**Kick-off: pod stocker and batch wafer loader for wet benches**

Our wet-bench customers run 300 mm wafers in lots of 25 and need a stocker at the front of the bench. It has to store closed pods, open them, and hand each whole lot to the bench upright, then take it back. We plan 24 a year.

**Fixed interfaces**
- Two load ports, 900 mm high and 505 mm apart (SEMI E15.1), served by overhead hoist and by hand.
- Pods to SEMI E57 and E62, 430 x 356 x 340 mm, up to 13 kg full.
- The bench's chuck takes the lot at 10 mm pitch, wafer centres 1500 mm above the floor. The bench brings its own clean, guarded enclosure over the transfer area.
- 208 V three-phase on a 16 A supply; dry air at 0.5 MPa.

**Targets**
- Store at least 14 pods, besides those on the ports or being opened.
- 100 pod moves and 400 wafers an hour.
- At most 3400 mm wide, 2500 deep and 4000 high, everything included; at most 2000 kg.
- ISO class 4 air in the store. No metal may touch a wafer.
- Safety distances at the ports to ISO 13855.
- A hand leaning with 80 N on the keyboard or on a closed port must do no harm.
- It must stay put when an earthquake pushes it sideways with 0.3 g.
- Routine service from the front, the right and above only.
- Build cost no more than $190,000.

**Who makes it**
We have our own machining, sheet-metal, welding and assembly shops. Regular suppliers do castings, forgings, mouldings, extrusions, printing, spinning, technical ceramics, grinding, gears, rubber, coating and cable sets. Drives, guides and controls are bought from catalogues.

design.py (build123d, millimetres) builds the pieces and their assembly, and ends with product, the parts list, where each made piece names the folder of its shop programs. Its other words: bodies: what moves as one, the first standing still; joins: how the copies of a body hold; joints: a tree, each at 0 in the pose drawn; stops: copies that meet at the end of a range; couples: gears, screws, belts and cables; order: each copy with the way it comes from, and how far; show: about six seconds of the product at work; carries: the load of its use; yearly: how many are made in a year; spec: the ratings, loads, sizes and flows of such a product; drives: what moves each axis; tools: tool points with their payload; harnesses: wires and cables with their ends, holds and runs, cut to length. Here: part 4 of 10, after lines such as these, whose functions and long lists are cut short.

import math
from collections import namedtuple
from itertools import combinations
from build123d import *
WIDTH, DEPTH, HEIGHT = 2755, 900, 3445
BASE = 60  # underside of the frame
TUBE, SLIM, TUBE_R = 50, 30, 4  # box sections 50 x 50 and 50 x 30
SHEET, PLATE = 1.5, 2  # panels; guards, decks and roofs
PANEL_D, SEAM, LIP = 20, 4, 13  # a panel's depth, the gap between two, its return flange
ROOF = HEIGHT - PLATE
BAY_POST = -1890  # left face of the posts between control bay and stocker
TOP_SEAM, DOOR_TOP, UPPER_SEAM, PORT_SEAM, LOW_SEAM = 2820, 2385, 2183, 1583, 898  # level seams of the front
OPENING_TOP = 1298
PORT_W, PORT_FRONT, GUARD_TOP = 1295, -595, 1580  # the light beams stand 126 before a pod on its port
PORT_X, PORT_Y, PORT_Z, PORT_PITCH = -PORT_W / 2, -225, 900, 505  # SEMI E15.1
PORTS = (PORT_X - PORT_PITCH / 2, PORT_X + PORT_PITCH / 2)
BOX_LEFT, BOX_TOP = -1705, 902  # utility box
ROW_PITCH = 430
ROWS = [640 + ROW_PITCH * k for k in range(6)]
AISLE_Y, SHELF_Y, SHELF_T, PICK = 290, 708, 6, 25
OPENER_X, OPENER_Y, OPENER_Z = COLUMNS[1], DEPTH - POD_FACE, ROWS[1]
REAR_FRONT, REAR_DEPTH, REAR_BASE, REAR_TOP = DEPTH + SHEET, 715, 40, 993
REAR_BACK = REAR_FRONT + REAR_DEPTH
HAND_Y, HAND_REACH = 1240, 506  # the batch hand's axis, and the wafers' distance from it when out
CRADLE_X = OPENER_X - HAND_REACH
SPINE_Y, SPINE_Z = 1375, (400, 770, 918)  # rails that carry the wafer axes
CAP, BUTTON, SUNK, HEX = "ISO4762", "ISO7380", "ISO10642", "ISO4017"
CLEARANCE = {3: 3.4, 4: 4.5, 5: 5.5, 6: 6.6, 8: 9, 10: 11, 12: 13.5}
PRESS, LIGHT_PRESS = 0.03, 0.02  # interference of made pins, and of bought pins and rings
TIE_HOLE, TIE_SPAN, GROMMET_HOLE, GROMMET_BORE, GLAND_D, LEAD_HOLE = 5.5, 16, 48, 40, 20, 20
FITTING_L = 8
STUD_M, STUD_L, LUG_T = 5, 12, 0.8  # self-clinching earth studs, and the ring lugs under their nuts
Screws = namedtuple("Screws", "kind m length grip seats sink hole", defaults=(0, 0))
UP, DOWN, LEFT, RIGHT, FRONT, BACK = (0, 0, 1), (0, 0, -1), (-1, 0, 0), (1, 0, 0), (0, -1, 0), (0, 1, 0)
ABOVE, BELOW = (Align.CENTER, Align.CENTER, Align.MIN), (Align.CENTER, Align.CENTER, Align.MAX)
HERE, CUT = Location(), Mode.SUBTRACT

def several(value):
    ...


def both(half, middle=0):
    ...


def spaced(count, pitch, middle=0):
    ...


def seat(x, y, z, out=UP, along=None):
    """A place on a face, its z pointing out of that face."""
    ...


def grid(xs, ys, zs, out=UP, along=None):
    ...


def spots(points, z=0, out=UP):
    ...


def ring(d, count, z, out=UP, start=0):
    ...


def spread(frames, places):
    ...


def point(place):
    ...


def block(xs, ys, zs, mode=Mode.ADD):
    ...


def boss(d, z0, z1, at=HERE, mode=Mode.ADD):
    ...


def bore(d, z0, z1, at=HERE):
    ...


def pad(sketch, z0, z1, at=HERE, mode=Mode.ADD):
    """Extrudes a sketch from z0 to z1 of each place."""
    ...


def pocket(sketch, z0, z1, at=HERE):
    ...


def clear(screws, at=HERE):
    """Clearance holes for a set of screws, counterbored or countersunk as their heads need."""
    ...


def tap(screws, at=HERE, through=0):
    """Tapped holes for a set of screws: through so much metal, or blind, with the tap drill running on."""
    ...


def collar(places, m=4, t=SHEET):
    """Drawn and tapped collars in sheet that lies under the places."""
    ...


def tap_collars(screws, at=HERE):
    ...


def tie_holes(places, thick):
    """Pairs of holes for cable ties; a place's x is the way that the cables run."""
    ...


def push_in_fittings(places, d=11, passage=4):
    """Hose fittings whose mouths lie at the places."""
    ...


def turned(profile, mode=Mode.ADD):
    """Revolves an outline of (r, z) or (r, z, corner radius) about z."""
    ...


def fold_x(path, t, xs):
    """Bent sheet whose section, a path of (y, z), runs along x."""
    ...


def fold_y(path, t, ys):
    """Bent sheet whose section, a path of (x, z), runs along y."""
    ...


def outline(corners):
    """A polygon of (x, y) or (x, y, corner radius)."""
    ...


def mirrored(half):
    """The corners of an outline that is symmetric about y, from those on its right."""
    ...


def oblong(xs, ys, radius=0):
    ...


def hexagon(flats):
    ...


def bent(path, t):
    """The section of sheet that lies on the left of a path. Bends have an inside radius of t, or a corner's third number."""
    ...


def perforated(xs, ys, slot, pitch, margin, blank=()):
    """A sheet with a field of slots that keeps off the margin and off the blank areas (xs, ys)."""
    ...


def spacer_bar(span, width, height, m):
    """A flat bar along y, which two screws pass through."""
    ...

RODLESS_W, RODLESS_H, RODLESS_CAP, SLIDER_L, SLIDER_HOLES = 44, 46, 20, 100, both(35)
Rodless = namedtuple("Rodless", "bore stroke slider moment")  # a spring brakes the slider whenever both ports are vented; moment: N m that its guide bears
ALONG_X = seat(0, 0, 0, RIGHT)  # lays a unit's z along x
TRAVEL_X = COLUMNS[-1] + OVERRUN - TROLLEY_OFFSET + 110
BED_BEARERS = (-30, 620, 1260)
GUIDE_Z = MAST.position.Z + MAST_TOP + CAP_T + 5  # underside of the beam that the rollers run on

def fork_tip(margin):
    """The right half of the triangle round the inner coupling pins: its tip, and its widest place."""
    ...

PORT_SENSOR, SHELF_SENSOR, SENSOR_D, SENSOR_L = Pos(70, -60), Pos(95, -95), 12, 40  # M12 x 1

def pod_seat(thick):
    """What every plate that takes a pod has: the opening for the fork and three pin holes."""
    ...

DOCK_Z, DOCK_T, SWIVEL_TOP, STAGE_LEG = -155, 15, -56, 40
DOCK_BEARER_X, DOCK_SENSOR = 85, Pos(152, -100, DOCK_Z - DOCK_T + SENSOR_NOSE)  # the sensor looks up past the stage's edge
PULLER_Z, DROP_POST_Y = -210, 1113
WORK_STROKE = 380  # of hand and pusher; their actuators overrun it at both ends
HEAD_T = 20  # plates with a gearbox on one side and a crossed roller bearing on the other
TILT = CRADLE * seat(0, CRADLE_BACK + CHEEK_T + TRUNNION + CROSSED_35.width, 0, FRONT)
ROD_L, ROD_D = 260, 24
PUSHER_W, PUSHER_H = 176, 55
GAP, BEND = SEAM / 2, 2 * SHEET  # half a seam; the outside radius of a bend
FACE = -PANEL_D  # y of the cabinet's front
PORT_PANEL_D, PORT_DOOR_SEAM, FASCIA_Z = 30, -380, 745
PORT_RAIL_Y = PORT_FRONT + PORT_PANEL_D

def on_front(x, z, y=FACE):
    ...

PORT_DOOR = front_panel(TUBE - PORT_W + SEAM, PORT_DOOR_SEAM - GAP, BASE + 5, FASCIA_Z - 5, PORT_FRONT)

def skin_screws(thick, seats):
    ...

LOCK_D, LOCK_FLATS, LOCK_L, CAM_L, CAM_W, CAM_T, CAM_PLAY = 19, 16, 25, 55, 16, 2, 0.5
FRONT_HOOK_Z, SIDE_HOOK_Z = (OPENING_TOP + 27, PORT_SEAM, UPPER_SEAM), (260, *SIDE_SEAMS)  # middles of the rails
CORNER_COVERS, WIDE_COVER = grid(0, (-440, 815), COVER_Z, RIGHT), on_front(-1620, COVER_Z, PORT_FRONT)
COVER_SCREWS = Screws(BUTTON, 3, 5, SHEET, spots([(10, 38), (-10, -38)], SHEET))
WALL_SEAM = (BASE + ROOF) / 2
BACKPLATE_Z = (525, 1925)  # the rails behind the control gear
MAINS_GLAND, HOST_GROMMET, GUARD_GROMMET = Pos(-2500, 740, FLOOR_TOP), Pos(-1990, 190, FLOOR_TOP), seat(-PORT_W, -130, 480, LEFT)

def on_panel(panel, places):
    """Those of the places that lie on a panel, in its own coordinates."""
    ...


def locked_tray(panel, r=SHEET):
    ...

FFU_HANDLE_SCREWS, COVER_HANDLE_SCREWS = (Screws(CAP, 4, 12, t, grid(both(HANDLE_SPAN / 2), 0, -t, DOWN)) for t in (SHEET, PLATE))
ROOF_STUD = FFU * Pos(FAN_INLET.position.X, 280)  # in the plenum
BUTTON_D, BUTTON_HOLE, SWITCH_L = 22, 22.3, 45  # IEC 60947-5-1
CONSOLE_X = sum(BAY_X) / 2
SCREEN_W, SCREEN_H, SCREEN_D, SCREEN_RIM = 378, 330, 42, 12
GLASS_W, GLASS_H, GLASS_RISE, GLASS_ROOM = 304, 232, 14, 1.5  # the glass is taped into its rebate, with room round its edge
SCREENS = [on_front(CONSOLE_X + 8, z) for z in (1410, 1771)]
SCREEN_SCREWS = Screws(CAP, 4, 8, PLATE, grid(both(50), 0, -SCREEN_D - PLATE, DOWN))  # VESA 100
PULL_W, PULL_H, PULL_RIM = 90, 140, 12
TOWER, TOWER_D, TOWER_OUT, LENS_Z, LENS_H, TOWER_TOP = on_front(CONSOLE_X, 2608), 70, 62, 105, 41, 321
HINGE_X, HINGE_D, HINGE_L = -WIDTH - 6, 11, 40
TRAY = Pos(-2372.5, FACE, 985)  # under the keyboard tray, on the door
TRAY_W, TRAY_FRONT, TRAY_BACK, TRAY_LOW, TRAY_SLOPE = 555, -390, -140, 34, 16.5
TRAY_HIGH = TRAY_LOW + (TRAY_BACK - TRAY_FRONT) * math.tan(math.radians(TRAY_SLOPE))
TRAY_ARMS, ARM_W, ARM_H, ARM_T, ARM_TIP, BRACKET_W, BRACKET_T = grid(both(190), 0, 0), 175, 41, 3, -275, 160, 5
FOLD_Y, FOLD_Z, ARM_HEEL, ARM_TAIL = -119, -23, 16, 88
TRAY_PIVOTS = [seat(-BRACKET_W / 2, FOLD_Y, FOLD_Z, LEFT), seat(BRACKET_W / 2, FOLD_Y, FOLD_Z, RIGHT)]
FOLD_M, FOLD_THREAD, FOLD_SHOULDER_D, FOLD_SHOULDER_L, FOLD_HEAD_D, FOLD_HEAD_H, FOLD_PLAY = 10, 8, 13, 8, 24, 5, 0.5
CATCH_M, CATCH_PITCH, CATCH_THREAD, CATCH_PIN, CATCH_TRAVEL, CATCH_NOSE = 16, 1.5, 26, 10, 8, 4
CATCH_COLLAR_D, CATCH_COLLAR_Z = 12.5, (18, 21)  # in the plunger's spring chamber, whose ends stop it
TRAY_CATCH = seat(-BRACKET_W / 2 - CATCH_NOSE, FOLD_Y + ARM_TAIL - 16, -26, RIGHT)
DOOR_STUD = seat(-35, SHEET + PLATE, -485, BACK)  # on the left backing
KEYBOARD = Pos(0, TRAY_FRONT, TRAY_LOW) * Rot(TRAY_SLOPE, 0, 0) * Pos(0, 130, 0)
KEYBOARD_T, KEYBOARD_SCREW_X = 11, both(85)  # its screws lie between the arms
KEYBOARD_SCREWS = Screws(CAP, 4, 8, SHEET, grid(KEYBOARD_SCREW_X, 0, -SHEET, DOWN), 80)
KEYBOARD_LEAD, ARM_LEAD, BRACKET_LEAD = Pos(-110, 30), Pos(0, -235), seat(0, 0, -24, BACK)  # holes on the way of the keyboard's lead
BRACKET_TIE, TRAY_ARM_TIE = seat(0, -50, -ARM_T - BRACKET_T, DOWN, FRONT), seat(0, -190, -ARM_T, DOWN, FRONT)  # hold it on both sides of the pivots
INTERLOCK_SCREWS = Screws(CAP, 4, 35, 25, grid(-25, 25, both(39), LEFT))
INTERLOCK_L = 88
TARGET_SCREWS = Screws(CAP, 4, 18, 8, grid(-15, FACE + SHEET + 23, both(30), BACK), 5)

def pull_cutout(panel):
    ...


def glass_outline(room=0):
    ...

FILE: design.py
def make_screen():
    with BuildPart() as case:
        pad(oblong(both(SCREEN_W / 2), both(SCREEN_H / 2), 2), 0, 3)
        pad(oblong(both(SCREEN_W / 2 - SCREEN_RIM), both(SCREEN_H / 2 - SCREEN_RIM), 3), -SCREEN_D, 0)
        pocket(glass_outline(GLASS_ROOM), 1, 3)
        tap(SCREEN_SCREWS)
    return case.part


def make_screen_glass():
    with BuildPart() as glass:
        pad(glass_outline(), 1, 3)
    return glass.part


def make_screen_clamp():
    x = SCREEN_W / 2
    with BuildPart() as clamp:
        fold_y([(x + 16, -SHEET), (x - 4, -SHEET), (x - 4, -SCREEN_D), (4 - x, -SCREEN_D), (4 - x, -SHEET), (-x - 16, -SHEET)], PLATE, both(30))
        clear(SCREEN_SCREWS)
    return clamp.part


def make_stop_guard():
    with BuildPart() as guard:
        turned([(BUTTON_HOLE / 2, 0), (37, 0, 3), (38, 44), (35, 44), (34, 2), (BUTTON_HOLE / 2, 2)])
        pocket(outline(mirrored([(14, 14, 5), (22, 45)])), -40, 40, ALONG_X)  # finger gaps
    return guard.part


def switch_body(bezel, height):
    """The part of a 22 mm panel device that the nut holds."""
    boss(bezel, 0, height)
    boss(BUTTON_D, -16, 0)
    block(both(7), both(8), (-SWITCH_L, -16))


def make_stop_switch():
    with BuildPart() as body:
        switch_body(29.5, 18)
    return body.part


def make_stop_head():
    with BuildPart() as head:
        turned([(0, 18), (12, 18), (20, 26), (20, 36, 4), (0, 37)])
    return head.part


def make_buzzer():
    with BuildPart() as body:
        switch_body(30, 12)
        bore(2, 9, 12, ring(14, 6, 0))
    return body.part


def make_button_body(bezel, height):
    with BuildPart() as body:
        switch_body(bezel, height)
    return body.part


def make_button_cap(d, height):
    with BuildPart() as cap:
        turned([(0, 0), (d / 2, 0), (d / 2, height, 0.8 * height), (0, height)])
    return cap.part


def make_flush_pull():
    x, y = PULL_W / 2 - PULL_RIM, PULL_H / 2 - PULL_RIM
    with BuildPart() as pull:
        pad(oblong(both(PULL_W / 2), both(PULL_H / 2), 12), 0, 3)
        pad(oblong(both(x), both(y), 4), -17, 0)
        pad(outline(mirrored([(x + 0.6, -SHEET), (x, -7)])), -20, 20, seat(0, 0, 0, FRONT))  # barbs
        pocket(oblong(both(x - 2), both(y - 2), 6), -15, 1)
        pocket(oblong((-12, x - 6), both(y - 10), 6), 1, 3)
    return pull.part


TOWER_AXIS = seat(0, 0, TOWER_OUT, BACK)


def make_tower_base():
    with BuildPart() as base:
        with BuildLine():
            FilletPolyline((0, 0, 0), (0, 0, TOWER_OUT), (0, 30, TOWER_OUT), radius=24)
        with BuildSketch():
            Circle(17)
        sweep()
        pad(oblong(both(26), both(36), 25), 0, 8)
        boss(TOWER_D, 16, LENS_Z, TOWER_AXIS)
        boss(BUTTON_D, -12, 0)
    return base.part


def make_tower_lens():
    with BuildPart() as lens:
        boss(TOWER_D, 0, LENS_H)
        chamfer(lens.edges().filter_by(GeomType.CIRCLE), 0.6)
    return lens.part


def make_tower_cap():
    with BuildPart() as cap:
        boss(TOWER_D, LENS_Z + 4 * LENS_H, TOWER_TOP)
        fillet(cap.edges().sort_by(Axis.Z)[-1], 4)
    return cap.part


CAMERA_HEAD = Pos(0, 0, 26) * Rot(0, 0, 32) * Rot(12, 0, 0)


def make_camera():
    with BuildPart() as camera:
        pad(oblong(both(32), both(36), 4), 0, 3)
        boss(BUTTON_D, -12, 16)
        pad(oblong(both(23), both(33), 4), -13, 13, CAMERA_HEAD)
    return camera.part


def make_frame_hinge():
    with BuildPart() as half:
        boss(HINGE_D, -HINGE_L, 0)
        block((3, 6), (0, 28), (-HINGE_L, 0))
        boss(6.9, 0, 26)
    return half.part


def make_door_hinge():
    with BuildPart() as half:
        boss(HINGE_D, 0, HINGE_L)
        block((3, 6), (-15, 0), (0, HINGE_L))
        bore(7, 0, 28)
    return half.part


def make_lock_keeper():
    with BuildPart() as keeper:
        block((-28, 0), (FACE + LOCK_L - CAM_PLAY - 3, FACE + LOCK_L - CAM_PLAY), both(25))
    return keeper.part


def make_door_switch():
    with BuildPart() as switch:
        block((-25, 0), (13, 38), both(INTERLOCK_L / 2))
        clear(INTERLOCK_SCREWS)
    return switch.part


def make_target_pad():
    with BuildPart() as spacer:
        block((-27.5, -2.5), (FACE + SHEET, FACE + SHEET + 15), both(INTERLOCK_L / 2))
        tap(TARGET_SCREWS, through=15)
    return spacer.part


def make_door_target():
    with BuildPart() as magnet:
        block((-27.5, -2.5), (FACE + SHEET + 15, FACE + SHEET + 28), both(INTERLOCK_L / 2))
        clear(TARGET_SCREWS)
    return magnet.part


def make_tray_bracket():
    x, nose, knee = BRACKET_W / 2, FOLD_Y + FOLD_Z + ARM_T, -ARM_T - 2 * BRACKET_T
    with BuildPart() as bracket:
        fold_y(mirrored([(x, -ARM_H), (x, -ARM_T)]), BRACKET_T, (FOLD_Y, 0))
        pad(outline([(FOLD_Y, knee), (nose, knee, 10), (nose, -ARM_H, 5), (FOLD_Y, -ARM_H)]), 0, BRACKET_T, grid((-x, x - BRACKET_T), 0, 0, RIGHT))
        bore(FOLD_M, -BRACKET_T, 0, TRAY_PIVOTS)
        bore(CATCH_M, 0, CATCH_THREAD, TRAY_CATCH)
        tie_holes(BRACKET_TIE, BRACKET_T)
    return bracket.part


def make_tray_backing():
    """A channel, spot-welded inside the door, whose flanges stand behind those of the bracket"""
    x = BRACKET_W / 2
    with BuildPart() as channel:
        pad(bent([(-x, 26), (-x, SHEET), (x, SHEET), (x, 26)], PLATE), -850, 25)
        bore(LEAD_HOLE, 0, SHEET + PLATE, BRACKET_LEAD)
        bore(STUD_M, -PLATE, 0, DOOR_STUD)
    return channel.part


def make_tray_arm():
    x, heel, tail, knee = ARM_W / 2, FOLD_Y + ARM_HEEL, FOLD_Y + ARM_TAIL, -3 * ARM_T
    with BuildPart() as arm:
        fold_y(mirrored([(x, -ARM_H), (x, 0)]), ARM_T, (ARM_TIP, heel))
        pad(outline([(ARM_TIP, 0), (ARM_TIP, -12), (ARM_TIP + 12, -ARM_H, 16), (heel, -ARM_H, 12), (heel, 0)]), -x, x, ALONG_X, Mode.INTERSECT)
        pad(outline([(FOLD_Y, knee), (tail, knee, 12), (tail, -ARM_H, 12), (FOLD_Y, -ARM_H)]), -x, ARM_T - x, ALONG_X)  # the tail
        bore(FOLD_SHOULDER_D + FOLD_PLAY, 0, FOLD_SHOULDER_L, TRAY_PIVOTS)
        bore(CATCH_PIN + FOLD_PLAY, -CATCH_TRAVEL, 0, TRAY_CATCH)
        bore(LEAD_HOLE, -ARM_T, 0, ARM_LEAD)
        tie_holes(TRAY_ARM_TIE, ARM_T)
    return arm.part


def make_tray_pivot():
    top = FOLD_SHOULDER_L + FOLD_HEAD_H
    with BuildPart() as screw:
        boss(FOLD_M, -FOLD_THREAD, 0)
        chamfer(screw.edges().sort_by(Axis.Z)[0], 1)
        boss(FOLD_SHOULDER_D, 0, FOLD_SHOULDER_L)
        boss(FOLD_HEAD_D, FOLD_SHOULDER_L, top)
        fillet(screw.edges().sort_by(Axis.Z)[-1], 2)
        pocket(hexagon(6), top - 4, top)
    return screw.part


def make_index_plunger_body():
    """z = 0 is the end that the pin leaves."""
    with BuildPart() as body:
        boss(CATCH_M, 0, CATCH_THREAD)
        chamfer(body.edges().sort_by(Axis.Z)[0], 1)
        pad(hexagon(19), CATCH_THREAD, CATCH_THREAD + 8)
        pad(hexagon(24), 0, 8, Pos(0, 0, CATCH_NOSE + BRACKET_T))  # its lock nut, run up against the bracket
        bore(CATCH_PIN + 0.06, 0, CATCH_THREAD + 8)
        bore(CATCH_COLLAR_D + 0.1, CATCH_COLLAR_Z[0], CATCH_COLLAR_Z[1] + CATCH_TRAVEL)
    return body.part

def make_index_plunger_pin():
    r, knob = CATCH_PIN / 2, CATCH_THREAD + 8.05
    with BuildPart() as pin:
        turned([(0, -CATCH_TRAVEL), (r - 1, -CATCH_TRAVEL), (r, 1 - CATCH_TRAVEL), (r, knob), (9.5, knob), (9.5, knob + 10, 5), (15.5, knob + 17, 3), (15.5, knob + 29, 8), (0, knob + 29)])
        boss(CATCH_COLLAR_D, *CATCH_COLLAR_Z)
    return pin.part


def make_tray_pan():
    x = TRAY_W / 2
    with BuildPart() as pan:
        fold_y([(-x, TRAY_HIGH), (-x, 0), (x, 0), (x, TRAY_HIGH)], SHEET, (TRAY_FRONT, TRAY_BACK))
        pad(outline([(TRAY_FRONT, 0), (TRAY_BACK, 0), (TRAY_BACK, TRAY_HIGH, 15 + SHEET), (TRAY_FRONT, TRAY_LOW, 15 + SHEET)]), -x, x, ALONG_X, Mode.INTERSECT)
        bore(16, 0, SHEET, grid(KEYBOARD_SCREW_X, KEYBOARD.position.Y + KEYBOARD.position.Z * math.tan(math.radians(TRAY_SLOPE)), 0))  # the key reaches the keyboard's screws
        bore(LEAD_HOLE, 0, SHEET, TRAY_ARMS[0] * ARM_LEAD)
        tie_holes(TRAY_ARMS[0] * TRAY_ARM_TIE, ARM_T + SHEET)
    return pan.part


def make_tray_cover():
    with BuildPart() as cover:
        fold_x([(TRAY_BACK, BEND), (TRAY_BACK, TRAY_HIGH, 15), (TRAY_FRONT, TRAY_LOW, 15), (TRAY_FRONT, BEND)], SHEET, both(TRAY_W / 2 - SHEET))
        clear(KEYBOARD_SCREWS, KEYBOARD)
        bore(LEAD_HOLE, -SHEET, 0, KEYBOARD * KEYBOARD_LEAD)
    return cover.part


def make_keyboard():
    with BuildPart() as keyboard:
        pad(oblong(both(172), both(60), 4), 0, KEYBOARD_T)
        with Locations(*grid(spaced(17, 19), spaced(5, 19), KEYBOARD_T)):
            Box(17, 17, 1.5, align=ABOVE)
        tap(KEYBOARD_SCREWS, through=9)
    return keyboard.part


# ======== Control gear on the backplate: origin on its face, y up
BACKPLATE = seat((TUBE - WIDTH + BAY_POST) / 2, DEPTH - TUBE - PLATE, 0, FRONT)
BACKPLATE_W, DIN_L, DUCT_L, DUCT_PITCH = 780, 620, 620, 25
RISER_X = 4.5 * DUCT_PITCH
BACKPLATE_SCREWS = Screws(CAP, 6, 12, PLATE, grid(both(365), BACKPLATE_Z, 0))
SMALL_DRIVES, LARGE_DRIVE = grid(spaced(4, 120, -90), 1640, 0), Pos(260, 1640)
DRIVE_SCREWS = Screws(CAP, 4, 12, 5, grid(0, both(78), 5))
DIN_RAILS, DUCTS = grid(0, (780, 1030, 1290), 0), grid(0, (900, 1160, 1440), 0)
DIN_SCREWS, DUCT_SCREWS = (Screws(BUTTON, 4, 8, t, grid(both(DIN_L / 2 - 8), 0, t)) for t in (1, 2))
DIN_W, DIN_H = 35, 7.5  # EN 60715
DEVICES = {  # width, height, depth
    "Terminal strip": (208, 48, 42), "Main breaker": (54, 85, 70), "Branch breaker": (36, 85, 70), "Contactor": (45, 85, 92),
    "Power supply": (86, 125, 128), "Controller": (140, 100, 90), "Signal module": (70, 100, 70), "Safety relay": (22.5, 100, 114), "Network switch": (50, 100, 90),
}
DRIVE_H, DRIVE_DEPTHS = 144, [195] * len(SMALL_DRIVES) + [180]
LEFT_TIES, RIGHT_TIES = ([seat(x, z, 0, UP, FRONT) for z in spaced(4, -225, 930)] for x in both(368))
MAINS_TIE, FAN_TIES = seat(-200, 600, 0, UP, BACK), grid((0, 200), 660, 0)
LACING_BAR, LACING_L, LACING_H, LACING_T = Pos(0, 1200), 650, 130, 3
LACING_SCREWS = Screws(CAP, 4, 8, LACING_T, grid(both(LACING_L / 2 + 12), 0, LACING_T))
TIE_STRIP_L, TIE_STRIP_H, TIE_STRIP_W = 460, 40, 16  # level with the backs of the screens and buttons
WALL_STRIP = seat(SHEET - WIDTH, 390, LACING_BAR.position.Y, RIGHT, FRONT)
DOOR_STRIPS = [seat(-2590, FACE + SHEET, 1280, BACK, UP), seat(SCREENS[0].position.X, FACE + SHEET, 1205, BACK, RIGHT)]
PLATE_STUD = Pos(-290, 690)
EARTH_STUDS = [BACKPLATE * PLATE_STUD, ROOF_STUD, TRAY * TRAY_ARMS[0] * DOOR_STUD]
EARTH_SPOTS = [seat(-2535, DEPTH - TUBE / 2, BACKPLATE_Z[0] - TUBE / 2, DOWN), seat(TUBE - WIDTH, TUBE / 2, EARTH_STUDS[2].position.Z, RIGHT)]  # on the frame, left bare of paint
EARTH_SCREWS = Screws(CAP, 6, 12, LUG_T, spread(EARTH_SPOTS, Pos(0, 0, LUG_T)))


def on_rail(row, xs):
    return spread(DIN_RAILS[row], grid(xs, 0, 0))


def make_backplate():
    x = BACKPLATE_W / 2
    with BuildPart() as plate:
        fold_y([(-x, 18), (-x, -PLATE), (x, -PLATE), (x, 18)], PLATE, (BACKPLATE_Z[0] - 25, BACKPLATE_Z[1] + 25))
        clear(BACKPLATE_SCREWS)
        tap_collars(DRIVE_SCREWS, [*SMALL_DRIVES, LARGE_DRIVE])
        tap_collars(DIN_SCREWS, DIN_RAILS)
        tap_collars(DUCT_SCREWS, DUCTS)
        tap_collars(LACING_SCREWS, LACING_BAR)
        bore(STUD_M, -PLATE, 0, PLATE_STUD)
        tie_holes([*LEFT_TIES, *RIGHT_TIES, MAINS_TIE, *FAN_TIES], PLATE)
    return plate.part


def tie_bridge(length, height, t):
    """A strip on two feet, which cable ties go round."""
    x = length / 2
    fold_y([(x + 20, t), (x, t), (x, height), (-x, height), (-x, t), (-x - 20, t)], t, both(TIE_STRIP_W / 2))


def make_lacing_bar():
    with BuildPart() as bar:
        tie_bridge(LACING_L, LACING_H, LACING_T)
        clear(LACING_SCREWS)
    return bar.part


def make_tie_strip():
    """Spot-welded inside the left wall and the control door."""
    with BuildPart() as strip:
        tie_bridge(TIE_STRIP_L, TIE_STRIP_H, PLATE)
    return strip.part


def make_servo_drive(width, depth):
    with BuildPart() as drive:
        block(both(width / 2), both(84), (0, 5))
        block(both(width / 2), both(DRIVE_H / 2), (5, depth - 10))
        for x in spaced(width // 10, 8):  # heat sink
            block(both(2.5, x), both(DRIVE_H / 2), (10, 50), CUT)
        block(both(10), (10, 60), (depth - 10, depth))  # bus sockets; those for supply, motors and encoders are underneath
        clear(DRIVE_SCREWS)
    return drive.part


def make_din_rail():
    with BuildPart() as rail:
        pad(outline(mirrored([(13.5, 0), (13.5, DIN_H - 1), (DIN_W / 2, DIN_H - 1), (DIN_W / 2, DIN_H), (12.5, DIN_H), (12.5, 1)])), -DIN_L / 2, DIN_L / 2, ALONG_X)
        clear(DIN_SCREWS)
    return rail.part


def make_rail_device(width, height, depth):
    """A case with terminal shoulders, whose foot clips over the rail's lips."""
    y, top = height / 2, depth + 5
    side = [(DIN_W / 2, DIN_H), (DIN_W / 2, DIN_H - 1), (DIN_W / 2 - 0.7, DIN_H - 1), (DIN_W / 2 + 1, 4), (y, 4), (y, top - 20), (y - 18, top - 20), (y - 18, top)]
    with BuildPart() as device:
        pad(outline(mirrored(side)), -width / 2, width / 2, ALONG_X)
    return device.part


def make_duct():
    with BuildPart() as duct:
        pad(outline(mirrored([(20, 0), (20, 60), (18, 60), (18, 2)])), -DUCT_L / 2, DUCT_L / 2, ALONG_X)
        with Locations(*grid(spaced(DUCT_L // DUCT_PITCH, DUCT_PITCH), 0, 6)):
            Box(16, 40, 54, align=ABOVE, mode=CUT)
        clear(DUCT_SCREWS)
    return duct.part


# ======== Load port
SILL_Z, DECK_RAIL_Y = 810, -395  # top of the port's frame; its rail under the deck
GUARD_FRONT = PORT_FRONT + TUBE
WINDOW_Y, WINDOW_Z, WINDOW_W, WINDOW_H, WINDOW_RIM = -235, 1247, 160, 354, 17
WINDOW_FRAME_T, SEAL_T, GUARD_PANE_T, SHUTTER_PANE_T = 5, 1, 3, 5
WINDOW_SCREWS = Screws(BUTTON, 4, 8, SEAL_T + GUARD_PANE_T, grid(both(WINDOW_W / 2 + 7), both(130), WINDOW_FRAME_T + SEAL_T + GUARD_PANE_T))
LEFT_GUARD_HOLES, RIGHT_GUARD_HOLE = grid(both(7, -309), 966, 0), Pos(-440, 920)  # spare fixing holes
WINDOWS = [seat(PLATE - PORT_W, WINDOW_Y, WINDOW_Z, RIGHT), seat(-PLATE, WINDOW_Y, WINDOW_Z, LEFT)]
LEFT_GUARD, RIGHT_GUARD = seat(-PORT_W, 0, 0, RIGHT), seat(-PLATE, 0, 0, RIGHT)
DOME, DOME_STUD = seat(33 - PORT_W, -362, GUARD_TOP - SLIM, DOWN), 8
CURTAINS = [seat(x, GUARD_FRONT, 1190, BACK, way) for x, way in zip(both(PORT_W / 2 - 34, PORT_X), (RIGHT, LEFT))]
CURTAIN_SCREWS = Screws(CAP, 4, 8, 3, grid(0, both(325), 3))
FASCIA_W, FASCIA_Y, FASCIA_KNEE, FASCIA_SLOPE, FASCIA_L = 1160, PORT_FRONT - 10, 808, 25, 80
FASCIA = Pos(PORT_X, 0, 0)
STRIP = Pos(0, FASCIA_Y, FASCIA_KNEE) * Rot(FASCIA_SLOPE, 0, 0) * Pos(0, FASCIA_L / 2, 0)  # the middle of the sloping face
FASCIA_TOP = (FASCIA_Y + FASCIA_L * math.cos(math.radians(FASCIA_SLOPE)), FASCIA_KNEE + FASCIA_L * math.sin(math.radians(FASCIA_SLOPE)))
FASCIA_SCREWS = Screws(CAP, 4, 55, TUBE, grid(spaced(3, 420), PORT_RAIL_Y + TUBE / 2, FASCIA_Z - TUBE, DOWN))
LAMP_L, LAMP_COLOURS = 24, ("Yellow", "Green", "Orange", "Orange", "Orange", "Green", "Red")
LAMPS = [(colour, STRIP * Pos(x, 0)) for middle in both(277) for colour, x in zip(LAMP_COLOURS, spaced(len(LAMP_COLOURS), 40.5, middle))]
CALL_BUTTON, PORT_STOP = (STRIP * Pos(x, 0) for x in both(495))
STOPS = [*(on_front(x, 1147) for x in both(77, CONSOLE_X + 8)), FASCIA * PORT_STOP]
PORT_DECK = Pos(PORT_X, 0, 842)
PORT_DECK_W, PORT_DECK_Y, PORT_DECK_H, PORT_DECK_SKIN = 1110, (PORT_FRONT + 65, -8), 35, 12
DECK_LEG_SPAN, DECK_LEG_H = -TUBE / 2 - DECK_RAIL_Y, PORT_DECK.position.Z - SILL_Z - PLATE  # from the deck rail to the sill
DECK_LEGS = grid(both(490), DECK_RAIL_Y + DECK_LEG_SPAN / 2, -DECK_LEG_H)
PORT_DECK_SCREWS = Screws(CAP, 6, 45, 39, spread(DECK_LEGS, grid(0, both(DECK_LEG_SPAN / 2), 37)), 28)
STAGES = grid(PORTS, PORT_Y, PORT_Z)
STAGE_W, STAGE_Y, STAGE_T = 398, (-200, 110), 12
STAGE_RISE = PORT_Z - PORT_DECK.position.Z - PORT_DECK_H
STAGE_SPACERS, STAGE_SPACER_SPAN = grid(both(170), -14, -STAGE_RISE), 178
POD_GUIDES = [place * Pos(0, 0, STAGE_RISE) * Rot(0, 0, turn) for place, turn in zip(STAGE_SPACERS, (180, 0))]  # over the spacers; x points away from the pod
POD_GUIDE_X, POD_GUIDE_L, POD_GUIDE_H, POD_GUIDE_BLOCK, POD_GUIDE_WEB, POD_GUIDE_RAMP = (-22, 10), 206, 13, 38, 4, 7
GUIDE_SCREWS = Screws(SUNK, 5, 55, STAGE_RISE + POD_GUIDE_H, grid(0, both(STAGE_SPACER_SPAN / 2), POD_GUIDE_H))
STAGE_SCREWS = GUIDE_SCREWS._replace(seats=spread(POD_GUIDES, GUIDE_SCREWS.seats))
PLUNGER_L, PLUNGERS = 32, spots([(-22, -142), (58, -148), (97, -117)])
TAG_READER, READER_H = Pos(0, -176, -STAGE_RISE), STAGE_RISE + 7  # it stands up through the stage, behind the pod's base
READER_SCREWS = Screws(CAP, 4, 20, 12, grid(both(22), 0, 12), READER_H - 12)
PIVOT = Pos(TUBE - PORT_W + 16, PORT_FRONT + 9)  # of the door under the port
GAUGE_WINDOW, GAUGE_W, GAUGE_H = on_front(-1153, 491, PORT_FRONT), 50, 150
BOX_BACK = FACE - GAP
BOX_SIDE = seat(BOX_LEFT, 0, 0, RIGHT)
BOX_SCREWS = Screws(BUTTON, 4, 8, PLATE, grid(BOX_LEFT, (PORT_RAIL_Y + TUBE / 2, BOX_BACK - TUBE / 2), (160, 800), LEFT))
VALVES = seat(-PORT_W, -260, 620, LEFT)  # in the utility box
# The air unit stands behind the service door, whose window shows its gauge and pressure switch: both read what is left after the dump valve
AIR_UNIT, AIR_MODULE = on_front(GAUGE_WINDOW.position.X, 465, PORT_RAIL_Y + TUBE - TUBE_R - PLATE), 40
GAUGE_BLOCK, DUMP_VALVE, REGULATOR, SHUT_OFF = grid([AIR_MODULE * k for k in range(4)], 0, 30, BACK)
AIR_SCREWS = Screws(CAP, 4, 8, 3, grid(both(AIR_MODULE, 1.5 * AIR_MODULE), 52, 3))
AIR_PORTS, DUMP_SOCKET = [SHUT_OFF * seat(-AIR_MODULE / 2 - FITTING_L, 0, 0, LEFT), GAUGE_BLOCK * seat(0, 0, -18 - FITTING_L, DOWN)], DUMP_VALVE * Pos(0, 0, 70)
OPENER_VALVES = seat(OPENER_X + TUBE / 2, DROP_POST_Y + 30, 790, RIGHT, DOWN)  # on the drop post
SHUTTER_STATIONS = ("left shutter", "supply", "right shutter")
OPENER_STATIONS = ("door lift", "supply", "dock", "pod turn", "pod clamp", "door pull", "left key", "right key", "cups")
VALVE_PITCH, MANIFOLD_H, VALVE_TOP = 20, 20, 47
VALVE_PORTS, BUS_SOCKETS = grid(0, both(9.5), VALVE_TOP + FITTING_L) + grid(0, 45, VALVE_TOP), grid(0, (30, 52), VALVE_TOP)  # two hoses and the input for end switches; bus in and out
ENCODER_SOCKET, THROTTLES = seat(0, 27, VALVE_TOP), grid(0, (-32, -22), VALVE_TOP)  # a one-way flow control at each port sets the speed
PORT_BLOCK, BLOCK_W, BLOCK_H, BLOCK_D = seat(PLATE - PORT_W, -380, 540, RIGHT), 110, 200, 40  # the port's inputs and outputs
BLOCK_SCREWS = Screws(CAP, 4, 8, 3, grid(0, both(BLOCK_H / 2 + 8), 3))
PAN_HOLES, SENSOR_HOLE = grid(both(PORT_PITCH / 2), -320, 0), 22  # for the stages' leads
DOME_HOLE, DOME_HOLES = 12, grid(DOME.position.X, GUARD_FRONT, (670, GUARD_TOP - SLIM / 2), BACK)  # its lead runs down inside the post
SHUTTER_Y, SHUTTER_TOP, SHUTTER_H, SHUTTER_W = 4, OPENING_TOP - GAP, 480, PORT_W / 2 - TUBE - GAP
SHUTTER_PANES, SHUTTER_WINDOW, PANE_LAP = grid(PORTS, SHUTTER_Y + PLATE, 1102, BACK), (240, 350), 12  # the panes are bonded and screwed to the shutters' backs
PANE_SPAN = 330
PANE_SCREWS = Screws(BUTTON, 4, 8, SHUTTER_PANE_T, grid(both(PANE_SPAN / 2), both(60, 14), SHUTTER_PANE_T))
SHUTTER_DRIVE = Rodless(20, SHUTTER_H, SLIDER_L, 30)
SHUTTER_GUIDE, SHUTTER_GUIDE_W = Pos(PORT_X, SHUTTER_Y + PLATE + 1, BASE + TUBE), 30  # it backs both free edges over their whole stroke
SHUTTER = seat(PORT_X, SHUTTER_Y, 0, FRONT)
SHUTTER_SLIDERS = [seat(TUBE - PORT_W, 29, 1050, RIGHT, UP), seat(-TUBE, 29, 1050, LEFT, DOWN)]
SHUTTER_CYLINDERS = spread(Pos(0, 0, -SHUTTER_H / 2), SHUTTER_SLIDERS)
SHUTTER_SCREWS = Screws(CAP, 6, 12, 3, grid(SLIDER_HOLES, 0, RODLESS_H + 3))
SHUTTER_SWITCHES, SHUTTER_NOSE = grid(both(450, PORT_X), SLIM / 2, FRONT_HOOK_Z[0] + TUBE / 2, DOWN), TUBE + 2  # each senses a shut shutter's top flange


def valve_screws(stations):
    return Screws(CAP, 4, 20, MANIFOLD_H - 5, grid(both(VALVE_PITCH * len(stations) / 2 + 12), 0, MANIFOLD_H - 5), 5)


def valve_places(stations):
    return dict(zip(stations, grid(spaced(len(stations), VALVE_PITCH), 0, 0)))


def guard_sheet(back):
    pad(oblong((GUARD_FRONT - 0.5, back), (BASE, GUARD_TOP)), 0, PLATE)  # it butts on the post's corner radius
    pocket(oblong(both(WINDOW_W / 2, WINDOW_Y), both(WINDOW_H / 2, WINDOW_Z), 2), 0, PLATE)


def make_left_guard():
    with BuildPart() as sheet:
        guard_sheet(BOX_BACK)
        for screws, unit in ((valve_screws(SHUTTER_STATIONS), VALVES), (BLOCK_SCREWS, PORT_BLOCK)):
            tap_collars(screws, LEFT_GUARD.inverse() * unit)
        bore(GROMMET_HOLE, -PLATE, 0, LEFT_GUARD.inverse() * GUARD_GROMMET)
        bore(CLEARANCE[4], 0, PLATE, LEFT_GUARD_HOLES)
    return sheet.part


def make_right_guard():
    with BuildPart() as sheet:
        guard_sheet(0)
        tap(COVER_SCREWS, RIGHT_GUARD.inverse() * CORNER_COVERS[0], PLATE)
        bore(CLEARANCE[6], 0, PLATE, RIGHT_GUARD_HOLE)
    return sheet.part


def window_border(z, thick, opening=True):
    pad(oblong(both(WINDOW_W / 2 + WINDOW_RIM), both(WINDOW_H / 2 + 10), 4), z, z + thick)
    if opening:
        pocket(oblong(both(WINDOW_W / 2), both(WINDOW_H / 2), 2), z, z + thick)


def make_window_frame():
    """Welded inside the guard, so that the pane's screws leave its outside plain"""
    with BuildPart() as frame:
        window_border(0, WINDOW_FRAME_T)
        tap(WINDOW_SCREWS, through=WINDOW_FRAME_T)
    return frame.part


def make_window_seal():
    with BuildPart() as seal:
        window_border(WINDOW_FRAME_T, SEAL_T)
        clear(WINDOW_SCREWS)
    return seal.part


def pane(width, height, thick):
    with BuildPart() as sheet:
        pad(oblong(both(width / 2), both(height / 2), 2), 0, thick)
    return sheet.part


def make_guard_pane():
    with BuildPart() as sheet:
        window_border(WINDOW_FRAME_T + SEAL_T, GUARD_PANE_T, opening=False)
        clear(WINDOW_SCREWS)
    return sheet.part


def make_shutter_pane():
    with BuildPart() as sheet:
        add(pane(PANE_SPAN + 2 * PANE_LAP, SHUTTER_WINDOW[1] + 2 * PANE_LAP, SHUTTER_PANE_T))
        clear(PANE_SCREWS)
    return sheet.part


def make_shutter_guide():
    with BuildPart() as bar:
        block(both(SHUTTER_GUIDE_W / 2), (0, 10), (0, FRONT_HOOK_Z[0] - TUBE / 2 - SHUTTER_GUIDE.position.Z))
    return bar.part


def make_gauge_pane():
    return pane(GAUGE_W + 24, GAUGE_H + 24, 3)


def make_dome():
    with BuildPart() as dome:
        turned([(0, -DOME_STUD), (3, -DOME_STUD), (3, 0), (29, 0), (29, 34), (26, 36), (26, 50, 10), (0, 50)])
    return dome.part


def make_light_curtain():
    with BuildPart() as bar:
        block(both(12), both(315), (0, 16))
        block(both(8), both(333), (0, 3))
        block((11, 12), both(300), (4, 12), CUT)  # window
        clear(CURTAIN_SCREWS)
    return bar.part


def make_fascia():
    with BuildPart() as strip:
        fold_x([FASCIA_TOP, (FASCIA_Y, FASCIA_KNEE), (FASCIA_Y, FASCIA_Z), (PORT_RAIL_Y + 40, FASCIA_Z)], SHEET, both(FASCIA_W / 2 - SHEET))
        bore(12, -SHEET, 0, [place for _, place in LAMPS])
        bore(BUTTON_HOLE, -SHEET, 0, [CALL_BUTTON, PORT_STOP])
        collar(spread(FASCIA_SCREWS.seats, Pos(0, 0, -TUBE)))
    return strip.part


def make_fascia_end():
    with BuildPart() as end:
        pad(outline([FASCIA_TOP, (FASCIA_Y, FASCIA_KNEE, BEND), (FASCIA_Y, FASCIA_Z, BEND), (FASCIA_TOP[0], FASCIA_Z)]), -SHEET / 2, SHEET / 2)
    return end.part


def make_lamp():
    with BuildPart() as lamp:
        turned([(0, 7), (8, 7, 6), (8, 0), (6, 0), (6, -SHEET), (6.5, -SHEET), (5.5, -7), (5.5, -LAMP_L), (0, -LAMP_L)])
        bore(9, 2 - LAMP_L, -1)
        bore(4, -LAMP_L, -1)
    return lamp.part


def lamps(colour):
    return [FASCIA * place for name, place in LAMPS if name == colour]


def make_port_pan():
    with BuildPart() as pan:
        pad(oblong(both(PORT_W / 2 - 8), (PORT_DECK_Y[0] + 8, 0), 4), 0, PLATE)
        bore(CLEARANCE[6], 0, PLATE, spots([point(screw)[:2] for screw in PORT_DECK_SCREWS.seats]))
        bore(40, 0, PLATE, PAN_HOLES)
    return pan.part


def make_deck_leg():
    return spacer_bar(DECK_LEG_SPAN, 20, DECK_LEG_H, PORT_DECK_SCREWS.m)


def make_stage_spacer():
    return spacer_bar(STAGE_SPACER_SPAN, 20, STAGE_RISE - STAGE_T, STAGE_SCREWS.m)


def make_port_deck():
    stages = spread(PORT_DECK.inverse(), STAGES)
    tip, under = fork_tip(16), PORT_DECK_H - PORT_DECK_SKIN
    with BuildPart() as deck:
        pad(outline(mirrored([(PORT_DECK_W / 2, PORT_DECK_Y[0], 55), (PORT_DECK_W / 2, PORT_DECK_Y[1], 5)])), 0, PORT_DECK_H)
        pocket(oblong(both(465), (PORT_DECK_Y[0] + 12, PORT_DECK_Y[1] - 12), 20), 0, under)
        pocket(outline(mirrored([*tip, (tip[1][0], 240)])), -STAGE_RISE - PORT_DECK_H, 0, stages)  # wells for the fork
        clear(PORT_DECK_SCREWS)
        tap(STAGE_SCREWS, stages, PORT_DECK_SKIN)
        tap(READER_SCREWS, spread(stages, TAG_READER), PORT_DECK_SKIN)
        for d, places in ((16, [*PLUNGERS, TAG_READER]), (SENSOR_HOLE, PORT_SENSOR)):
            bore(d, -STAGE_RISE - PORT_DECK_H, 0, spread(stages, places))
    return deck.part


def make_port_stage():
    with BuildPart() as stage:
        pad(oblong(both(STAGE_W / 2), STAGE_Y, 5), -STAGE_T, 0)
        pod_seat(STAGE_T)
        bore(SENSOR_D, -STAGE_T, 0, PORT_SENSOR)
        clear(STAGE_SCREWS)
        bore(8, -STAGE_T, 0, PLUNGERS)
        pocket(oblong(both(31), both(11), 4), 0, STAGE_RISE, TAG_READER)
    return stage.part


def make_pod_guide():
    """Two raised blocks on a bar; their ramps lead the pod's base onto the pins, and leave it free there."""
    with BuildPart() as guide:
        block(POD_GUIDE_X, both(POD_GUIDE_L / 2), (0, POD_GUIDE_H))
        chamfer(guide.edges().filter_by(Axis.Y).group_by(Axis.Z)[-1].sort_by(Axis.X)[0], POD_GUIDE_RAMP)
        pad(oblong(POD_GUIDE_X, both(POD_GUIDE_L / 2), 6), 0, POD_GUIDE_H, mode=Mode.INTERSECT)
        block(POD_GUIDE_X, both(POD_GUIDE_L / 2 - POD_GUIDE_BLOCK), (POD_GUIDE_WEB, POD_GUIDE_H), CUT)
        clear(GUIDE_SCREWS)
    return guide.part


def make_seat_plunger():
    with BuildPart() as switch:
        turned([(0, -PLUNGER_L), (4, -PLUNGER_L), (4, 2), (3.8, 2), (3.8, 12, 2), (0, 12)])
        pad(hexagon(11), 0, 2)
    return switch.part


def make_tag_reader():
    with BuildPart() as reader:
        pad(oblong(both(30), both(10), 4), 0, READER_H)
        clear(READER_SCREWS)
    return reader.part


def make_service_door():
    with BuildPart() as door:
        locked_tray(PORT_DOOR)
        pull_cutout(PORT_DOOR)
        pocket(oblong(both(GAUGE_W / 2), both(GAUGE_H / 2), 2), -SHEET, 0, on_panel(PORT_DOOR, GAUGE_WINDOW))
        bore(5.2, 0, FASCIA_Z, PORT_DOOR.place.inverse() * PIVOT)
    return door.part


def make_pivot_plate():
    with BuildPart() as plate:
        block((-16, 14), (-9, PORT_PANEL_D - 9), (0, 4))
        bore(5 - LIGHT_PRESS, 0, 4)
    return plate.part


def make_pivot_pin():
    with BuildPart() as pin:
        boss(5, 0, 12)
        chamfer(pin.edges().filter_by(GeomType.CIRCLE), 0.4)
    return pin.part


def make_box_lid():
    with BuildPart() as lid:
        pad(oblong((BOX_LEFT, -PORT_W), (PORT_FRONT, BOX_BACK), 2), 0, PLATE)
    return lid.part


def make_box_side():
    with BuildPart() as sheet:
        pad(oblong((PORT_RAIL_Y + 1, BOX_BACK), (BASE, BOX_TOP - PLATE - 1), 2), 0, PLATE)
        clear(BOX_SCREWS, BOX_SIDE.inverse())
    return sheet.part


def make_air_panel():
    """A channel, welded upright on the port's base rail"""
    left, right = both(2 * AIR_MODULE + 8, 1.5 * AIR_MODULE)
    with BuildPart() as panel:
        fold_y([(left, 18), (left, -PLATE), (right, -PLATE), (right, 18)], PLATE, (BASE + TUBE - AIR_UNIT.position.Z, 70))
        tap_collars(AIR_SCREWS)
    return panel.part


def make_air_unit():
    with BuildPart() as unit:
        block(both(AIR_MODULE + 9, 1.5 * AIR_MODULE), (0, 62), (0, 3))
        block(both(2 * AIR_MODULE, 1.5 * AIR_MODULE), both(18), (3, 50))
        boss(28, 18, 30, SHUT_OFF)
        pad(oblong(both(4), both(14)), 30, 48, SHUT_OFF)
        bore(7, -4, 4, SHUT_OFF * seat(0, 0, 40, RIGHT))  # for a padlock
        boss(28, 18, 68, REGULATOR)  # knob
        boss(36, -88, -18, REGULATOR)  # filter bowl
        pad(oblong(both(14), both(18), 2), 18, 70, [DUMP_VALVE, GAUGE_BLOCK])  # solenoids; pressure switch
        boss(18, -55, -18, [DUMP_VALVE, SHUT_OFF])  # silencers
        boss(34, 50, 62)  # gauge
        push_in_fittings(AIR_PORTS, 15, 5)
        bore(5, -3, 3.5 * AIR_MODULE, Pos(0, 0, 30) * ALONG_X)
        bore(4.5, -18, 0, GAUGE_BLOCK)
        clear(AIR_SCREWS)
    return unit.part


def make_valve_island(stations):
    places = list(valve_places(stations).values())
    with BuildPart() as island:
        block(both(VALVE_PITCH * (len(stations) / 2 + 1)), both(32), (0, MANIFOLD_H))
        pad(oblong(both(VALVE_PITCH / 2 - 1), (-38, 62)), MANIFOLD_H, VALVE_TOP, places)
        push_in_fittings(spread(places, VALVE_PORTS[:2]))
        boss(7, 0, 9, spread([place for name, place in valve_places(stations).items() if name not in ("supply", "cups")], THROTTLES))
        clear(valve_screws(stations))
    return island.part


def make_port_block():
    with BuildPart() as case:
        pad(oblong(both(BLOCK_W / 2), both(BLOCK_H / 2), 5), 0, BLOCK_D)
        pad(oblong(both(12), both(BLOCK_H / 2 + 16), 5), 0, BLOCK_SCREWS.grip)
        clear(BLOCK_SCREWS)
    return case.part


def make_right_shutter():
    top, foot = SHUTTER_TOP, SHUTTER_TOP - SHUTTER_H
    with BuildPart() as shutter:
        block((GAP, SHUTTER_W), (foot + 2 * PLATE, top - 2 * PLATE), (-PLATE, 0))
        fold_x([(top, -16), (top, 0), (foot, 0), (foot, -16)], PLATE, (SHUTTER_GUIDE_W / 2 + 3, SHUTTER_W - RODLESS_H - 2))
        pocket(oblong(*(both(size / 2) for size in SHUTTER_WINDOW), 6), -PLATE, 0, SHUTTER.inverse() * SHUTTER_PANES[1])
        tap(PANE_SCREWS, SHUTTER.inverse() * SHUTTER_PANES[1], PLATE)
    return shutter.part


def make_left_shutter():
    with BuildPart() as shutter:
        add(make_right_shutter())
        mirror(about=Plane.YZ, mode=Mode.REPLACE)
    return shutter.part


def make_shutter_bracket():
    back = SHUTTER_SLIDERS[0].position.Y - SHUTTER_Y - PLATE
    with BuildPart() as angle:
        fold_x([(-14, RODLESS_H), (back, RODLESS_H), (back, RODLESS_H + 40)], 3, both(60))
        clear(SHUTTER_SCREWS)
    return angle.part


# ======== Rear unit's covers
REAR_LEFT, DECK_SEAMS = BAY_POST, both(250, OPENER_X)
REAR_SEAM, REAR_SKIRT, REAR_MIDDLE = 418, 30, (REAR_FRONT + REAR_BACK) / 2 + 3
COVER_Y = both(330, REAR_MIDDLE + 2)
REAR_SIDE, REAR_FAR_SIDE, REAR_WALL, REAR_DECK = seat(-PLATE, 0, 0, RIGHT), seat(REAR_LEFT - PLATE, 0, 0, RIGHT), seat(0, REAR_BACK + PLATE, 0, FRONT), Pos(0, 0, REAR_TOP)
UPPER_COVER_HOLES = [(966, 975), (1279, 975), (COVER_Y[1], 975), *((COVER_Y[0], z) for z in (825, 698, 588, 473)), *((COVER_Y[1], z) for z in (698, 473))]
LOWER_COVER_HOLES = [*((y, z) for y in COVER_Y for z in (397, 93)), (REAR_MIDDLE, 58), (1395, 144), (1498, 144)]
REAR_SIDE_SCREWS = Screws(BUTTON, 4, 8, PLATE, [seat(0, y, z, RIGHT) for y, z in UPPER_COVER_HOLES + LOWER_COVER_HOLES])
REAR_FAR_SCREWS = Screws(BUTTON, 4, 8, PLATE, grid(REAR_LEFT - PLATE, COVER_Y, (150, 900), LEFT))
REAR_WALL_SCREWS = skin_screws(PLATE, grid(spaced(3, 820, REAR_LEFT / 2), REAR_BACK + PLATE, (REAR_BASE + TUBE / 2, REAR_TOP - TUBE / 2), BACK))
DECK_X = ((REAR_LEFT - PLATE, DECK_SEAMS[0] - 1), (DECK_SEAMS[0] + 1, 0))
WAFER_SENSORS = spots([(CRADLE_X + 60, HAND_Y - 118), (OPENER_X - HAND_REACH + WORK_STROKE, HAND_Y - 118)], REAR_TOP)  # they look up through cradle and hand
REAR_DECK_SCREWS = skin_screws(PLATE, grid([x for a, b in DECK_X for x in (a + 15, b - 15)], (1030, 1530), REAR_TOP + PLATE))
COVER_HANDLES = grid(0, REAR_MIDDLE, (240, 695), RIGHT)
DECK_GROMMETS = spots([(-1620, SPINE_Y + TUBE + 15), (-570, 1535)], REAR_TOP + PLATE)  # for the cables of tilt and hand reach
TIE_BAR, TIE_BAR_T = seat(-1815, SPINE_Y, 0, FRONT, UP), 3
DOCKING_TABS = grid((REAR_LEFT + TUBE / 2, -PLATE - TUBE / 2), REAR_BACK, REAR_BASE)
DOCKING_SWITCH, DOCKING_NOSE = seat(-1540, REAR_BACK - TUBE, REAR_TOP - TUBE / 2, BACK), TUBE + PLATE  # it senses the process tool's wall


def rear_cover(sketch):
    with BuildPart() as cover:
        pad(sketch, 0, PLATE)
        clear(REAR_SIDE_SCREWS, REAR_SIDE.inverse())
        clear(COVER_HANDLE_SCREWS, spread(REAR_SIDE.inverse(), COVER_HANDLES))
    return cover.part


def make_upper_rear_cover():
    return rear_cover(oblong((REAR_FRONT + 4, REAR_BACK + PLATE), (REAR_SEAM + 3, REAR_TOP), 2))


def make_lower_rear_cover():
    y0, y1, top = REAR_FRONT + 4, REAR_BACK + PLATE, REAR_SEAM - 3
    skirt = [(y0, REAR_SKIRT), (y0 + 45, REAR_SKIRT), (y0 + 55, REAR_BASE), (y1 - 70, REAR_BASE), (y1 - 60, REAR_SKIRT), (y1, REAR_SKIRT)]
    return rear_cover(outline([*skirt, (y1, top, 2), (y0, top, 2)]))


def make_far_rear_cover():
    with BuildPart() as cover:
        pad(oblong((REAR_FRONT + 4, REAR_BACK + PLATE), (REAR_BASE, REAR_TOP), 2), 0, PLATE)
        clear(REAR_FAR_SCREWS, REAR_FAR_SIDE.inverse())
    return cover.part


def make_rear_wall():
    with BuildPart() as cover:
        pad(oblong((REAR_LEFT + 1, -PLATE - 1), (REAR_BASE + 12, REAR_TOP), 2), 0, PLATE)
        clear(REAR_WALL_SCREWS, REAR_WALL.inverse())
        bore(2 * SENSOR_D, TUBE, DOCKING_NOSE, REAR_WALL.inverse() * DOCKING_SWITCH)
    return cover.part


def rear_deck(xs, openings=()):
    plain = [(both(GROMMET_HOLE / 2, x), both(GROMMET_HOLE / 2, y)) for x, y, _ in map(point, DECK_GROMMETS + WAFER_SENSORS)]
    with BuildPart() as deck:
        pad(perforated(xs, (REAR_FRONT + 1, REAR_BACK + PLATE), (50, 10), (65, 28), 26, [*openings, *plain]), 0, PLATE)
        bore(GROMMET_HOLE, -PLATE, 0, spread(REAR_DECK.inverse(), DECK_GROMMETS))
        bore(SENSOR_D, 0, PLATE, spread(REAR_DECK.inverse(), WAFER_SENSORS))
        for opening in openings:
            pocket(oblong(*opening, 4), 0, PLATE)
        clear(REAR_DECK_SCREWS, REAR_DECK.inverse())
    return deck.part


def make_cradle_deck():
    return rear_deck(DECK_X[0], [(both(ROD_L / 2 + 13, CRADLE_X), both(PUSHER_W / 2 + 7, HAND_Y)), (both(58, CRADLE_X), both(HEAD_T / 2 + 5, TILT.position.Y + HEAD_T / 2))])


def make_hand_deck():
    return rear_deck(DECK_X[1], [(both(200, OPENER_X), (DEPTH - 10, 1050)), (both(33, OPENER_X), both(33, HAND_Y))])


def make_tie_bar():
    """Flat bar across two spine rails, which the motor cables climb"""
    with BuildPart() as bar:
        block((230, SPINE_Z[1]), both(8), (0, TIE_BAR_T))
    return bar.part


def make_docking_tab():
    with BuildPart() as tab:
        pad(outline(mirrored([(20, 0), (20, 65, 6)])), 0, 10)
        bore(CLEARANCE[12], 0, 10, Pos(0, 42))
    return tab.part


# ======== Frames. Each member: its size, and the lowest corner of each copy
POSTS = [(x + TUBE / 2, y + TUBE / 2) for x in (-WIDTH, BAY_POST, -TUBE) for y in (0, DEPTH - TUBE)]
INSIDE, REAR_Y, TOP_Z, SIDE_X = BAY_POST + TUBE, DEPTH - TUBE, ROOF - TUBE, -PANEL_D - TUBE
POST = (TUBE, TUBE, HEIGHT - BASE)
LONG, BAY, CROSS = (-TUBE - INSIDE, TUBE, TUBE), (BAY_POST + WIDTH - TUBE, TUBE, TUBE), (TUBE, DEPTH - 2 * TUBE, TUBE)
DOCK_RAIL_Z = OPENER_Z + DOCK_Z - DOCK_T - TUBE


def corners(xs, ys, zs):
    return [(x, y, z) for x in several(xs) for y in several(ys) for z in several(zs)]


def centred(*middles):
    return [middle - TUBE / 2 for middle in middles]

MAIN_FRAME = {
    "Front base rail": (LONG, corners(INSIDE, 0, BASE)),
    "Rear base rail": (LONG, corners(INSIDE, REAR_Y, BASE)),
    "Bed bearer": (CROSS, corners(centred(*(TRAVEL_X - x for x in BED_BEARERS)), TUBE, BASE)),
    "Side base rail": (CROSS, corners(SIDE_X, TUBE, BASE)),
    "Front corner post": (POST, corners(-TUBE, 0, BASE)),
    "Rear corner post": (POST, corners(-TUBE, REAR_Y, BASE)),
    "Front bay post": (POST, corners((BAY_POST, -WIDTH), 0, BASE)),
    "Rear bay post": (POST, corners((BAY_POST, -WIDTH), REAR_Y, BASE)),
    "Mid post": ((TUBE, TUBE, ROOF - PLATE - BASE - TUBE), corners(-PORT_W, 0, BASE + TUBE)),
    "Wall rail": (CROSS, corners((BAY_POST, SHEET - WIDTH), TUBE, (BASE, *centred(WALL_SEAM), TOP_Z))),
    "Bay base rail": (BAY, corners(TUBE - WIDTH, (0, REAR_Y), BASE)),
    "Bay rear rail": (BAY, corners(TUBE - WIDTH, REAR_Y, (*centred(*BACKPLATE_Z), TOP_Z))),
    "Shelf rail": (LONG, corners(INSIDE, REAR_Y, [z - SHELF_T - TUBE for z in ROWS])),
    "Rear top rail": (LONG, corners(INSIDE, REAR_Y, TOP_Z)),
    "Opener post": ((TUBE, TUBE, ROW_PITCH - TUBE), corners(centred(*both(DOCK_BEARER_X, OPENER_X)), REAR_Y, ROWS[0] - SHELF_T)),
    "Opener bearer": ((TUBE, 295, TUBE), corners(centred(*both(DOCK_BEARER_X, OPENER_X)), REAR_Y - 295, DOCK_RAIL_Z)),
    "Bay front rail": ((BAY[0], SLIM, TUBE), corners(TUBE - WIDTH, 0, (*centred(DOOR_TOP, TOP_SEAM), TOP_Z))),
    "Mid front rail": ((-PORT_W - INSIDE, SLIM, TUBE), corners(INSIDE, 0, (*centred(LOW_SEAM, PORT_SEAM, TOP_SEAM), TOP_Z))),
    "Main front rail": ((PORT_W - 2 * TUBE, SLIM, TUBE), corners(TUBE - PORT_W, 0, (*centred(*FRONT_HOOK_Z, TOP_SEAM), TOP_Z))),
    "Side rail": ((SLIM, CROSS[1], TUBE), corners(-PANEL_D - SLIM, TUBE, (*centred(*SIDE_HOOK_Z), GUIDE_Z)) + corners(INSIDE - SLIM, TUBE, GUIDE_Z)),
    "Side top rail": (CROSS, corners(SIDE_X, TUBE, TOP_Z)),
    "Roof bearer": ((SIDE_X - INSIDE, TUBE, TUBE), corners(INSIDE, 685, TOP_Z)),
    "Guide beam": ((LONG[0], SLIM, TUBE), corners(INSIDE, AISLE_Y - SLIM / 2, GUIDE_Z)),
}
PORT_SIDES = (PLATE - PORT_W, -PLATE - TUBE)
